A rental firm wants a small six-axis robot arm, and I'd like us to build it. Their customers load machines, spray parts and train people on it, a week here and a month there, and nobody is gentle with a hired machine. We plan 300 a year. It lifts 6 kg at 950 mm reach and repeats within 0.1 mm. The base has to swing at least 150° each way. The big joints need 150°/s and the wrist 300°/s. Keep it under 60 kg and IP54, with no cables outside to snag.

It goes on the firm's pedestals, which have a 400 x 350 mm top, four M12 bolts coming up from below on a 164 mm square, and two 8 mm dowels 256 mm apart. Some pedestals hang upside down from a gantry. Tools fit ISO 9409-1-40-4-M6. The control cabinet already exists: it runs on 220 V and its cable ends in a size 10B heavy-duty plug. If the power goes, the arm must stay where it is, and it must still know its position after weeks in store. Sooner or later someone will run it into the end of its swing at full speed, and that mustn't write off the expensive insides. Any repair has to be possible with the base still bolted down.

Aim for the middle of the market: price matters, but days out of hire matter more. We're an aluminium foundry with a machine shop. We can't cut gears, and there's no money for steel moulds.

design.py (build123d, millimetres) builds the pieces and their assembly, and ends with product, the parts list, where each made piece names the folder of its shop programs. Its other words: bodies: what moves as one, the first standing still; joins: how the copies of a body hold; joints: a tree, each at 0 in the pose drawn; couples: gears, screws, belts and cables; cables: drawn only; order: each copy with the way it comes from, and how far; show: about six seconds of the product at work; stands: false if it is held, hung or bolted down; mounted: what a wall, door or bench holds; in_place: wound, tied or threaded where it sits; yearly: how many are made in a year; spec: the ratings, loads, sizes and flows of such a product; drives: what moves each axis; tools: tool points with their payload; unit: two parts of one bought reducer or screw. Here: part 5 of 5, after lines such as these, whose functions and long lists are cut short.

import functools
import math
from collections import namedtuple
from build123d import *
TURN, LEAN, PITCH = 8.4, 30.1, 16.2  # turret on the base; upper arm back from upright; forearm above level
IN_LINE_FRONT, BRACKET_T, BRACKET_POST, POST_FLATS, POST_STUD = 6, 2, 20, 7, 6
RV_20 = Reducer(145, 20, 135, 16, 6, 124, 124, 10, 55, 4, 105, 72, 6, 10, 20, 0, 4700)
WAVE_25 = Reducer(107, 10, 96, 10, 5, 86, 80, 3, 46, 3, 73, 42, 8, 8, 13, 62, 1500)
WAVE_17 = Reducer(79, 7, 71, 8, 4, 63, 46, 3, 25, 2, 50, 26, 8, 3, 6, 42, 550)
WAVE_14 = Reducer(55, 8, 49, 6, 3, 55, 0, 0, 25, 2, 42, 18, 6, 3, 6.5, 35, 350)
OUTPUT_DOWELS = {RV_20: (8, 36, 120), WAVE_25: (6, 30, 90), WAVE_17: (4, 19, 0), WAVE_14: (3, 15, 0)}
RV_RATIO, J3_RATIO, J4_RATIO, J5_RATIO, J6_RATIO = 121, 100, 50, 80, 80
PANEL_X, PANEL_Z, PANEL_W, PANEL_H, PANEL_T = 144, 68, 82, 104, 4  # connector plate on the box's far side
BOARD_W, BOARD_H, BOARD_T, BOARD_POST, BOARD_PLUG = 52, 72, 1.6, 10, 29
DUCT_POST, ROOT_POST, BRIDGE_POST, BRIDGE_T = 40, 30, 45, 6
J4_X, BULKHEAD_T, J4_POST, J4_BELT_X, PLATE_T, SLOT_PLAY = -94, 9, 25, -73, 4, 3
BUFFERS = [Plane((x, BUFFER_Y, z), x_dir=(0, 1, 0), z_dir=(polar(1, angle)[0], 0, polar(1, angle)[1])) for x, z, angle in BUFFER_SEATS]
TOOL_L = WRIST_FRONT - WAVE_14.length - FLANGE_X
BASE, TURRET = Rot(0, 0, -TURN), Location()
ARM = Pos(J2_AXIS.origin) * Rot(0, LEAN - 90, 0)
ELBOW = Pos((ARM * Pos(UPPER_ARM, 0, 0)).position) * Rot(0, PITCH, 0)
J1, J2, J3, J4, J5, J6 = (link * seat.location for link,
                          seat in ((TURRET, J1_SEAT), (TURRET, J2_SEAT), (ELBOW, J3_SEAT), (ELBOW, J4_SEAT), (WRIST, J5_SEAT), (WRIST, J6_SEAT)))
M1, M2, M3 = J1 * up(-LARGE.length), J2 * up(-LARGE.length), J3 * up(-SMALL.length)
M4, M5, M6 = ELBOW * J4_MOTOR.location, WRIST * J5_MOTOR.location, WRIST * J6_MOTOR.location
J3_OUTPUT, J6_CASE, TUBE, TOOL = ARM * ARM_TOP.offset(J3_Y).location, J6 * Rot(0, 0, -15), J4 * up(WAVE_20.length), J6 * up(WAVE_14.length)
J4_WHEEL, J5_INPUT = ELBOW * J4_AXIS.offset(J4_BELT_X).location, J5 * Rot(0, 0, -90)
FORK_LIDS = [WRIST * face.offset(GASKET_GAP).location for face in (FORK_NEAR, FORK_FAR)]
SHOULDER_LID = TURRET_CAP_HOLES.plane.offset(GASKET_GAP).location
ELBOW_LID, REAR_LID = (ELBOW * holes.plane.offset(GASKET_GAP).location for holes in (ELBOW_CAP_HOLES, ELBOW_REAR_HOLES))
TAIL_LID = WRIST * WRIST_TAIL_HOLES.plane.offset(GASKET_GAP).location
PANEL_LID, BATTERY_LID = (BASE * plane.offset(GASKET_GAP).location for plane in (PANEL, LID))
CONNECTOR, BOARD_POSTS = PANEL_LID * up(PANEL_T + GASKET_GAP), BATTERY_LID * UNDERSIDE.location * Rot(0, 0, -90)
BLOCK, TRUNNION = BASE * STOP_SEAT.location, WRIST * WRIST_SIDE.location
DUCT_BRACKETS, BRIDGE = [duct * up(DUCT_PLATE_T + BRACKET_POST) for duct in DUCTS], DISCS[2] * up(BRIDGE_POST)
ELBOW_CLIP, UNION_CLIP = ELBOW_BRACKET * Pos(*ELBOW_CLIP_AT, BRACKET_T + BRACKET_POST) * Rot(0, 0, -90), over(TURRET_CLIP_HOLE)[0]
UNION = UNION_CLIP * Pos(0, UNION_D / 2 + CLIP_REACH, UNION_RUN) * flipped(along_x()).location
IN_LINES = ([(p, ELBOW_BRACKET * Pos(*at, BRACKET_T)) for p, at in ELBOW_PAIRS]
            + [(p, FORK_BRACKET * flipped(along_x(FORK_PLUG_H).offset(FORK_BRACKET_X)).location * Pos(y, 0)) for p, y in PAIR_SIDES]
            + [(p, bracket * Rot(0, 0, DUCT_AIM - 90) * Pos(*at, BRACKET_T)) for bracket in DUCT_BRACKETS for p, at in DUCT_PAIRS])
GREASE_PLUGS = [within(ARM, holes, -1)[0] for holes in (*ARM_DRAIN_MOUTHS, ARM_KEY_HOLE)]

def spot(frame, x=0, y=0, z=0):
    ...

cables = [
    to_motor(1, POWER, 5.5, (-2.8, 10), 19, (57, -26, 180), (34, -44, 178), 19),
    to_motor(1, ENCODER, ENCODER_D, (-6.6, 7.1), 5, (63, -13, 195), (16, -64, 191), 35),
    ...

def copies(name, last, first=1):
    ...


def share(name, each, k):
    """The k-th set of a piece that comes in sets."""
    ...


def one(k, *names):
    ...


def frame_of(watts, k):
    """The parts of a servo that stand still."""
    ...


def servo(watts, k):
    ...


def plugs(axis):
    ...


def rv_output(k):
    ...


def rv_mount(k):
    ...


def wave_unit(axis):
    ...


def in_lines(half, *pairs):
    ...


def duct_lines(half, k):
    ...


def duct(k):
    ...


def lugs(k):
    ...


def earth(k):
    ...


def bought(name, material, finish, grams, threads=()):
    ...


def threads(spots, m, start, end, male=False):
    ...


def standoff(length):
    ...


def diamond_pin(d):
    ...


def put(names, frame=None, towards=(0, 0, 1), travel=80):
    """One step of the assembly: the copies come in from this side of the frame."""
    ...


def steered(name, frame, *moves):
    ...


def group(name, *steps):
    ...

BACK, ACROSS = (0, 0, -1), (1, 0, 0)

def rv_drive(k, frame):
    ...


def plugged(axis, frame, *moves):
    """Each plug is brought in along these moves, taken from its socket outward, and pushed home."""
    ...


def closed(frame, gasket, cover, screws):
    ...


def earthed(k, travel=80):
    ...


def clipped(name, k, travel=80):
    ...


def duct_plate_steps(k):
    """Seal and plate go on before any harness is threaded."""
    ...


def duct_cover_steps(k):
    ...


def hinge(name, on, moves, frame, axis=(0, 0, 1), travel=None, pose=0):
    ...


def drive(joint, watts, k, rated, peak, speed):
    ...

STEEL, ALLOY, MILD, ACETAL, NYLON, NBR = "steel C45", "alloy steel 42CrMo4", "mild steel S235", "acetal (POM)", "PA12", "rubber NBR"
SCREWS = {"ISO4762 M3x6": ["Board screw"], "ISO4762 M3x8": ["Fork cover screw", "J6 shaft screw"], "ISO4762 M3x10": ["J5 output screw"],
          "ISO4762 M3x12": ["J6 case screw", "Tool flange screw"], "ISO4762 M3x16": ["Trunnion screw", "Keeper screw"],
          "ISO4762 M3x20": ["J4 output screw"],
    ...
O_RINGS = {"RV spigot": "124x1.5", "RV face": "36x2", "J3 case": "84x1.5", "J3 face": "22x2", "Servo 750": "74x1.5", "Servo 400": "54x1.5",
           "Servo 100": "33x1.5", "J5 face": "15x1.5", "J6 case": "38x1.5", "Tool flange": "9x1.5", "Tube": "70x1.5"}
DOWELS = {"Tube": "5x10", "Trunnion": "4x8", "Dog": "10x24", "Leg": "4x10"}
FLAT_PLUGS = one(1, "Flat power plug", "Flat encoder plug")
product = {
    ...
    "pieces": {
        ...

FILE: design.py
        "Plate standoff": bought("hexagon standoff M5 x 25, male and female", "steel", "zinc steel", 10,
                                 threads([(0, 0)], 5, 0, -8, True) + threads([(0, 0)], 5, J4_POST, J4_POST - 12.5)),
        "Board standoff": bought("hexagon standoff M3 x 10, male and female", "brass", "brass", 2,
                                 threads([(0, 0)], 3, 0, -PANEL_T, True) + threads([(0, 0)], 3, BOARD_POST, BOARD_POST - 7.5)),
        "Bracket standoff": standoff(BRACKET_POST), "Root standoff": standoff(ROOT_POST), "Duct standoff": standoff(DUCT_POST),
        "Bridge standoff": standoff(BRIDGE_POST), "Standoff nut": {"bought": "ISO4032 M4", "finish": "zinc steel"},
        **{f"{name} O-ring": {"bought": f"ORING {size}", "material": NBR} for name, size in O_RINGS.items()},
        **{f"{name} dowel": {"bought": f"ISO2338 {size}"} for name, size in DOWELS.items()},
        **{f"{name} dowel": diamond_pin(OUTPUT_DOWELS[g][0]) for name, g in (("RV", RV_20), ("J3", WAVE_25), ("J5", WAVE_17), ("J6", WAVE_14))},
        **{name: {"bought": size, "finish": "blackened steel"} for size, names in SCREWS.items() for name in names},
    },
    "bodies": {
        "base": ["Base-1"],
        "turret": one(1, "Turret", "Shoulder cap", "Shoulder gasket", "Stop dog", "Loop guide", "Harness grommet", "Hose union", "Union clip")
        + ["Base clip-2"] + copies("Skirt plug", 2) + copies("Clip screw", 6, 5) + copies("Cap screw", 4) + copies("Loop guide screw", 3)
        + [name for k in (1, 2) for name in one(k, "Dog dowel", "Dog screw", "J2 buffer", "J2 buffer screw") + rv_mount(k)] + duct(1),
        "upper arm": one(1, "Upper arm", "J3 flexspline", "J3 face O-ring", "J3 dowel", "J3 disc", "Root standoff", "Clip bridge") + rv_output(2)
        + one(2, "RV face O-ring", "RV dowel", "Carrier disc") + share("RV carrier screw", 6, 2) + copies("J3 output screw", 8)
        + copies("Grease plug", 3) + earth(2) + copies("Duct seal", 2) + copies("Duct clip", 4, 3) + copies("Clip screw", 8, 7)
        + copies("Bridge standoff", 2) + copies("Bridge screw", 2),
        "elbow": one(1, "Elbow housing", "Elbow cap", "Elbow gasket", "Rear cap", "Rear gasket", "Small motor flange", "J3 circular spline",
                     "J3 crossed rollers", "J3 case O-ring", "J4 circular spline", "J4 crossed rollers", "Servo 400 O-ring", "Lip seal",
                     "J4 motor plate", "J4 belt", "Leg buffer", "Elbow bracket", "Elbow clip", "Standoff nut")
        + ["Clip screw-4", "Bracket standoff-5"] + share("Keeper screw", 2, 3)
        + share("Cap screw", 4, 2) + copies("Rear cap screw", 4) + frame_of(400, 1) + frame_of(100, 1) + plugs(3) + plugs(4)
        + copies("Servo 400 screw", 4) + copies("Servo 100 screw", 2) + ["Grease extension-2"] + copies("J3 case screw", 10)
        + copies("J4 case screw", 8) + copies("Plate standoff", 4) + copies("J4 plate screw", 4) + duct(2) + copies("Bracket screw", 2)
        + in_lines("socket", 1, 2) + in_lines("line plug", 1, 2) + earth(3),
        "forearm": one(1, "Forearm tube", "Fork", "J4 flexspline", "Cable sleeve", "Tube dowel", "J5 circular spline", "J5 crossed rollers",
                       "J5 motor plate", "J5 belt", "Wrist bearing outer ring", "Ribbon clamp", "Tube O-ring", "Fork grommet", "Fork bracket")
        + copies("Clamp screw", 2) + copies("J4 output screw", 12) + copies("Tube screw", 6) + copies("J5 case screw", 8)
        + copies("J5 plate screw", 4) + frame_of(100, 2) + plugs(5) + share("Servo 100 screw", 2, 2)
        + copies("Fork cover", 2) + copies("Fork gasket", 2) + copies("Fork cover screw", 12) + share("Bracket screw", 2, 2)
        + in_lines("socket", 3) + in_lines("line plug", 3) + earth(4)
        + copies("J5 stop spacer", 2) + copies("J5 stop buffer", 2) + copies("J5 stop screw", 2),
        "wrist": one(1, "Wrist body", "Wrist nose", "J5 flexspline", "Trunnion", "Wrist bearing inner ring", "Tail cover", "Tail gasket",
                     "Nose gasket", "J6 circular spline", "J6 crossed rollers", "J5 dowel", "Trunnion dowel", "Ribbon reel",
                     "J5 face O-ring", "J6 case O-ring", "Servo 100 O-ring") + copies("J5 output screw", 8)
        + copies("Trunnion screw", 4) + copies("Tail screw", 4) + copies("Nose screw", 4) + copies("J6 case screw", 6) + frame_of(100, 3)
        + FLAT_PLUGS + share("Servo 100 screw", 2, 3) + earth(5) + copies("Reel screw", 2),
        "flange": one(1, "Tool flange", "J6 flexspline", "J6 dowel", "Tool flange O-ring") + copies("Tool flange screw", 6),
        "J1 rotor": one(1, "Servo 750 rotor", "RV input gear", "Input gear screw"),
        "J2 rotor": one(2, "Servo 750 rotor", "RV input gear", "Input gear screw"),
        "J3 rotor": one(1, "Servo 400 rotor", "J3 wave generator", "J3 shaft screw"),
        "J4 rotor": one(1, "Servo 100 rotor", "Pulley", "Pulley screw"),
        "J4 input": one(1, "J4 wave generator", "Hollow pulley") + ["Pulley screw-4"],
        "J5 rotor": one(2, "Servo 100 rotor", "Pulley", "Pulley screw"),
        "J5 input": one(3, "Pulley", "Pulley screw") + ["J5 wave generator-1"],
        "J6 rotor": one(1, "J6 wave generator", "J6 shaft screw") + ["Servo 100 rotor-3"],
    },
    # Seals and round dowels are drawn at their nominal size, without the maker's oversize
    "joins": [[f"{a}-{k}", f"{b}-1", "press"] for a, count, b in (
        ("Face seal", 1, "Base"), ("Lip seal", 1, "Elbow housing"), ("Duct seal", 2, "Upper arm"), ("Cable sleeve", 1, "J4 flexspline"),
        ("Wrist bearing inner ring", 1, "Trunnion"), ("Leg buffer", 1, "Elbow housing"), ("Harness grommet", 1, "Turret"),
        ("Fork grommet", 1, "Fork"), ("Stop pin", 1, "Stop block"), ("Stop buffer", 1, "Stop pin"), ("Dog dowel", 2, "Stop dog"),
        ("J3 dowel", 1, "Upper arm"), ("Tube dowel", 1, "Fork"), ("J5 dowel", 1, "Wrist body"), ("Trunnion dowel", 1, "Wrist body"),
        ("J6 dowel", 1, "Tool flange")) for k in range(1, count + 1)]
    + [["RV dowel-1", "Base-1", "press"], ["RV dowel-2", "Upper arm-1", "press"]]
    + [one(k, "Duct grommet", "Duct plate") + ["press"] for k in (1, 2)]
    + [[name, casting, "press"] for k, casting in enumerate(("Turret-1", "Elbow housing-1"), 1)
       for name in share("Leg dowel", 2, k) + [f"Duct grommet-{k}"]]
    + [[plug, f"Servo {watts} {part}-{k}", "snap"] for axis, (watts, k) in enumerate(((750, 1), (750, 2), (400, 1), (100, 1), (100, 2)), 1)
       for plug, part in zip(plugs(axis), ("brake", "encoder"))]
    + [[socket, other, "snap"] for k, bracket in enumerate(("Elbow bracket-1", "Elbow bracket-1", "Fork bracket-1"), 1)
       for socket, plug in zip(in_lines("socket", k), in_lines("line plug", k)) for other in (bracket, plug)]
    + [[plug, f"Servo 100 {part}-3", "snap"] for plug, part in zip(FLAT_PLUGS, ("brake", "encoder"))]
    + [[socket, other, "snap"] for k in (1, 2) for socket, plug in zip(duct_lines("socket", k), duct_lines("line plug", k))
       for other in (f"Duct bracket-{k}", plug)]
    + [["Hose union-1", "Union clip-1", "clamp"]],
    "joints": [
        hinge("J1", "base", "turret", J1, BACK, (-170, 170), TURN),
        hinge("J2", "turret", "upper arm", J2, BACK, (-85, 140), -LEAN),
        hinge("J3", "upper arm", "elbow", J3, (0, 0, 1), (-82, 170), PITCH - LEAN),
        hinge("J4", "elbow", "forearm", J4, (0, 0, 1), (-195, 195)),
        hinge("J5", "forearm", "wrist", J5, (0, 0, 1), (-135, 135)),
        hinge("J6", "wrist", "flange", J6, (0, 0, 1), (-360, 360)),
        hinge("J1 motor", "turret", "J1 rotor", M1), hinge("J2 motor", "turret", "J2 rotor", M2), hinge("J3 motor", "elbow", "J3 rotor", M3),
        hinge("J4 input shaft", "elbow", "J4 input", J4), hinge("J4 motor", "elbow", "J4 rotor", M4),
        hinge("J5 input shaft", "forearm", "J5 input", J5, BACK), hinge("J5 motor", "forearm", "J5 rotor", M5),
        hinge("J6 motor", "wrist", "J6 rotor", M6),
    ],
    "couples": [
        {"follows": "J1 motor", "drive": "J1", "ratio": RV_RATIO, "between": ["RV input gear-1", "RV carrier-1"], "unit": True},
        {"follows": "J2 motor", "drive": "J2", "ratio": -RV_RATIO, "between": ["RV input gear-2", "RV carrier-2"], "unit": True},
        {"follows": "J3 motor", "drive": "J3", "ratio": J3_RATIO, "between": ["J3 wave generator-1", "J3 flexspline-1"], "unit": True},
        {"follows": "J4 input shaft", "drive": "J4", "ratio": -J4_RATIO, "between": ["J4 wave generator-1", "J4 flexspline-1"], "unit": True},
        {"follows": "J4 motor", "drive": "J4 input shaft", "between": ["Pulley-1", "Hollow pulley-1"], "belt": "J4 belt-1"},
        {"follows": "J5 input shaft", "drive": "J5", "ratio": J5_RATIO, "between": ["J5 wave generator-1", "J5 flexspline-1"], "unit": True},
        {"follows": "J5 motor", "drive": "J5 input shaft", "between": ["Pulley-2", "Pulley-3"], "belt": "J5 belt-1"},
        {"follows": "J6 motor", "drive": "J6", "ratio": -J6_RATIO, "between": ["J6 wave generator-1", "J6 flexspline-1"], "unit": True},
    ],
    # Each rating is the lower of the reducer's own and motor torque x ratio x efficiency (2.39, 1.27 and 0.318 N m; 0.8 cycloidal, 0.7 strain wave).
    # J6's are those of the ultra-flat size 14 unit at 80:1.
    "drives": [drive("J1", 750, 1, 167, 412, 200), drive("J2", 750, 2, 167, 412, 200), drive("J3", 400, 1, 87, 204, 200),
               drive("J4", 100, 1, 17, 50, 370), drive("J5", 100, 2, 16, 37, 370), drive("J6", 100, 3, 5.4, 16, 370)],
    "tools": [{"on": "Tool flange-1", "at": spot(TOOL, z=TOOL_L), "payload_kg": 6}],
    # The cabinet is left out: its six drives, 24 V supply and two-channel stop circuit reach the arm through Connector-1.
    # The stop button cuts the drives' torque and the brake rail, so that all six spring brakes close.
    # Each drive has its own breaker, and trips when its motor is overloaded; the brake rail has a 3 A fuse.
    #   motors: drives 1 to 6, 3 x 220 V AC; J1 and J2 4.8 A (15 peak), J3 2.5 A (8), J4 to J6 1.1 A (3.5); an orange set each (U, V, W and
    #       earth) to Power plug-1 to -5 and Flat power plug-1; 0.5 mm2 cores of 1.45, twisted to 3.5 (J1 and J2: 0.75 mm2 of 1.7, to 4.1)
    #   brakes: the brake output of each drive, 24 V DC; J1 and J2 0.45 A, J3 0.32 A, J4 to J6 0.25 A; an orange pair each to the same plug,
    #       0.25 mm2 cores of 1.1, twisted to 2.2. Bunched with the phases, the six cores lay up to 4.2 (J1 and J2: 4.9)
    #   encoders: the RS-485 port of each drive, 5 V DC, 0.1 A; two blue sets each to Encoder plug-1 to -5 and Flat encoder plug-1: a screened
    #       data pair of 0.08 mm2, 2.8 across, and four 0.2 mm2 cores of 1.05 for supply and backup, twisted to 2.6. Bunched, they lay up to 4
    #   backup: Battery board-1, 3.6 V DC through a diode and 100 ohms, 0.3 mA in all; the red pair to the connector, then two of those cores
    #   earth: the connector's earth pin; yellow wires to the base (2.5 mm2), from lug to lug to upper arm, elbow and fork (1.5 mm2), and on to
    #       the wrist as the edge core of the power ribbon (0.1 ohms in all); the turret is earthed through the cores of both its motors
    # All cores are fine-stranded robot wire in thin ETFE, without a jacket. Across J5, J6 has two high-flex ribbons 1.3 thick: seven 300 V
    # cores of 0.25 mm2, 8.9 wide, and six screened ones of 0.08 mm2, 6 wide.
    # The harness is parted in both ducts, that of J5 and J6 again at the elbow bracket, and J6's at the fork bracket.
    # The grey line is the braided sleeve round the J1 loop, and the white one J1's grease hose
    "cables": cables,
    # Service, with the base left bolted down. Five motors come out through a cover. For J1's, the arm is slung by the two eyes on the elbow,
    # the motor's plugs and hose are taken off under the shoulder cap, the harness is parted in the J2 duct and freed from the turret, and the
    # sixteen case screws are undone through the battery lid's window, with J1 turned to each. The arm lifts off; J1's reducer stays on the
    # base, closed by its keeper screws, with the motor on top.
    # The harness is five plug-in pieces, each tested on the bench; their in-line ends pass every bore one after the other. The arm's, with the
    # J2 and J3 coils, comes out behind the two duct covers. The base's, with the J1 loop, is drawn out through the connector's window: the key
    # reaches its turret clip through the stop's window, and its base clip through Skirt plug-2, each with J1 turned to suit.
    # Each belt goes on slack together with its second pulley, and is tensioned by sliding the motor.
    "order": [
        put("Base-1"), put("RV dowel-1", BASE, travel=140), put("Drain plug-1", BLOCK), put("RV face O-ring-1", BASE, travel=140),
        *clipped("Base clip-1", 1, 150), *earthed(1, 140), put("Face seal-1", BASE),
        rv_drive(1, J1),
        group("dog", put("Stop dog-1"), put(copies("Dog dowel", 2), TURRET)),
        group("stop", put("Stop block-1"), put("Stop pin-1", BLOCK), put(["Stop buffer-1", "Stop gasket-1"], BLOCK, BACK)),
        group("turret", put("Turret-1"), put("@J1 drive", J1, travel=160), put(share("RV case screw", 16, 1), J1),
              *plugged(1, TURRET, (0, 0, 62), (-85, 0, 0), (0, 0, 12), (0, -70, 0)), put(["Harness grommet-1", "Skirt plug-1"], TURRET, BACK, 130),
              *clipped("Base clip-2", 6), put("@dog", TURRET, BACK, 130), put(copies("Dog screw", 2), TURRET, BACK, 130),
              put("Loop guide-1", TURRET, BACK, 130), put(copies("Loop guide screw", 3), TURRET, BACK, 130)),
        put("@turret", TURRET, travel=130), put("Carrier disc-1", BASE, BACK), put(share("RV carrier screw", 6, 1), BASE, BACK),
        put("@stop", BLOCK), put(copies("Stop screw", 2), BLOCK), put("Skirt plug-2", TURRET, travel=30),
        *(put(f"{name}-{k}", seat.location, travel=40) for k, seat in enumerate(BUFFERS, 1) for name in ("J2 buffer", "J2 buffer screw")),
        rv_drive(2, J2), put("@J2 drive", J2, travel=260), put(share("RV case screw", 16, 2), J2, travel=120), *plugged(2, J2, (0, 0, -80)),
        group("upper arm", put("Upper arm-1"), put(["RV dowel-2", "J3 dowel-1"], J2, BACK), put(["RV face O-ring-2", "J3 face O-ring-1"], J2, BACK),
              *(put(f"Grease plug-{k}", at) for k, at in enumerate(GREASE_PLUGS, 1))),
        put("@upper arm", J2), put("Carrier disc-2", J2), put(share("RV carrier screw", 6, 2), J2),
        put("Root standoff-1", J2), *duct_plate_steps(1),

        group("wrist", put("Wrist body-1"), put("J5 dowel-1", J5, BACK), put("J5 face O-ring-1", J5, BACK),
              *closed(TAIL_LID, "Tail gasket-1", "Tail cover-1", copies("Tail screw", 4))),
        group("J6 reducer", put(wave_unit(6)), put("J6 case O-ring-1", J6, BACK)),
        group("trunnion", put("Trunnion-1"), put(["Wrist bearing inner ring-1", "Wrist bearing outer ring-1"], J5, BACK)),
        group("flange", put("Tool flange-1"), put("J6 dowel-1", J6, BACK), put("Tool flange O-ring-1", J6, BACK)),
        group("elbow bracket", put("Elbow bracket-1"), put("Bracket standoff-5", J4, BACK), put("Standoff nut-1", J4),
              put(in_lines("socket", 1, 2), J4, travel=30)),
        group("J6 drive", put("Wrist nose-1"), put(["Nose gasket-1", "Servo 100 O-ring-1"], J6, BACK), put("@J6 reducer", J6),
              put(copies("J6 case screw", 6), J6, BACK), put(servo(100, 3), J6, BACK),
              put(share("Servo 100 screw", 2, 3), J6, BACK, 120), put(FLAT_PLUGS, M6, ACROSS, 30),
              put("J6 shaft screw-1", J6), put("@flange", J6), put(copies("Tool flange screw", 6), J6)),
        group("J5 motor", put("J5 motor plate-1"), put(servo(100, 2), M5, BACK), put(share("Servo 100 screw", 2, 2), M5, BACK, 120),
              put("Pulley-2", M5), put("Pulley screw-2", M5, ACROSS)),
        group("J4 reducer", put(wave_unit(4)), put("Cable sleeve-1", J4)), group("tube", put("Forearm tube-1"), put("Tube O-ring-1", J4)),
        group("forearm", put("Fork-1"), put("@wrist", J6, travel=130), put(wave_unit(5), J5, BACK),
              put(copies("J5 case screw", 8), J5, BACK), put(copies("J5 output screw", 8), J5, travel=100),
              put("Trunnion dowel-1", J5), put("@trunnion", J5), put(copies("Trunnion screw", 4), J5),
              put("@J6 drive", J6, travel=130), put(copies("Nose screw", 4), J6),
              *(put(copies(f"J5 stop {name}", 2), J5) for name in ("spacer", "buffer", "screw")),
              put("@J5 motor", M5, travel=120), put(copies("J5 plate screw", 4), M5), put("Pulley-3", M5),
              put("Pulley screw-3", J5_INPUT, ACROSS), {"put": ["J5 belt-1"], "in_place": "wound"},
              *plugged(5, J5, (0, 0, 70)), *earthed(4), *earthed(5), put(["Ribbon reel-1", "Ribbon clamp-1"], J5),
              put(copies("Reel screw", 2) + copies("Clamp screw", 2), J5), put("Fork bracket-1", J5), put(share("Bracket screw", 2, 2), J5),
              put(in_lines("socket", 3), IN_LINES[4][1], BACK, 30), put(in_lines("line plug", 3), IN_LINES[4][1], travel=15),
              put(["Fork grommet-1", "Tube dowel-1"], J4, BACK),
              put("@tube", J4, BACK), put(copies("Tube screw", 6), J4, BACK, 110),
              put("@J4 reducer", J4, BACK), put(copies("J4 output screw", 12), J4, BACK),
              put("Hollow pulley-1", J4, BACK), put("Pulley screw-4", J4, ACROSS)),
        group("J4 motor", put("J4 motor plate-1"), put(servo(100, 1), M4, BACK), put(copies("Servo 100 screw", 2), M4, BACK, 120),
              put("Pulley-1", M4), put("Pulley screw-1", M4, ACROSS)),
        group("J3 drive", put("Small motor flange-1"), put("Grease extension-2", J3, BACK), put("Servo 400 O-ring-1", J3, BACK),
              put(servo(400, 1), J3, BACK, 150), put(copies("Servo 400 screw", 4), J3, BACK, 140),
              put("J3 case O-ring-1", J3), put(wave_unit(3), J3), put(share("Keeper screw", 2, 3), J3, BACK, 150),
              put("J3 shaft screw-1", J3)),
        group("elbow", put("Elbow housing-1"), put("Lip seal-1", J4), put("@forearm", J4, travel=100),
              put(copies("J4 case screw", 8), J4, BACK, 180), put(copies("Plate standoff", 4), J4, BACK, 180),
              steered("@J4 motor", ELBOW, (13, 0, 0), (0, 0, 22), (150, 0, 0)), {"put": ["J4 belt-1"], "in_place": "wound"},
              put(copies("J4 plate screw", 4), J4, BACK, 150), put("@J3 drive", J3, travel=260), put(copies("J3 case screw", 10), J3, travel=150),
              put("Leg buffer-1", J3)),
        put("@elbow", J3, BACK, 120), put("J3 disc-1", J3), put(copies("J3 output screw", 8), J3),
        put("Earth washer-2", J2), *(steered(name, ARM, (0, 16, 0), (25, 0, 0), (0, 60, 0)) for name in lugs(2)), put("Earth screw-2", J2),
        *closed(BRIDGE, copies("Bridge standoff", 2), "Clip bridge-1", copies("Bridge screw", 2)), *duct_plate_steps(2),
        *plugged(3, J3, (0, 0, -60)), *plugged(4, ELBOW, (4, 0, 0), (0, 0, 40), (100, 0, 0)),
        put("@elbow bracket", J4, BACK), put(copies("Bracket screw", 2), J4, BACK), *earthed(3),
        put(in_lines("line plug", 1, 2), J4, BACK, 30), *clipped("Elbow clip-1", 4), *duct_cover_steps(1), *duct_cover_steps(2),
        group("connector", put("Connector plate-1"), *closed(CONNECTOR, "Connector seal-1", "Connector-1", copies("Connector screw", 4))),
        group("battery", put("Battery lid-1"), put(copies("Board standoff", 4), BOARD_POSTS), put("Battery board-1", BOARD_POSTS),
              put(copies("Board screw", 4), BOARD_POSTS)),
        *closed(BATTERY_LID, "Battery gasket-1", "@battery", copies("Battery lid screw", 4)),
        *closed(PANEL_LID, "Connector gasket-1", "@connector", copies("Connector plate screw", 4)),
        *closed(FORK_LIDS[0], "Fork gasket-1", "Fork cover-1", share("Fork cover screw", 6, 1)),
        *closed(FORK_LIDS[1], "Fork gasket-2", "Fork cover-2", share("Fork cover screw", 6, 2)),
        group("union", put("Union clip-1"), put("Hose union-1", UNION)), put("@union", UNION_CLIP), put("Clip screw-5", UNION_CLIP),
        *closed(SHOULDER_LID, "Shoulder gasket-1", "Shoulder cap-1", copies("Cap screw", 4)),
        *closed(ELBOW_LID, "Elbow gasket-1", "Elbow cap-1", share("Cap screw", 4, 2)),
        *closed(REAR_LID, "Rear gasket-1", "Rear cap-1", copies("Rear cap screw", 4)),
    ],
    "show": [
        {"move": {"J1": -50, "J2": 75, "J3": 5, "J5": -36}, "seconds": 1.3},
        {"move": {"J2": 35, "J3": 10, "J5": -80, "J6": 180}, "seconds": 0.8},
        {"move": {"J1": 125, "J4": 90, "J6": -180}, "seconds": 1.6},
        {"move": {"J2": 80, "J3": 30, "J4": 180, "J5": 56}, "seconds": 1},
        {"move": {"J1": 0, "J2": 0, "J3": 0, "J4": 0, "J5": 0, "J6": 0}, "seconds": 1.5},
    ],
    "stands": False,
    "mounted": ["Base-1"],
    "spec": {"grams": 53000, "volts": 220, "ip": 54, "mates": [["Tool flange-1", "PCD 40"]]},
}
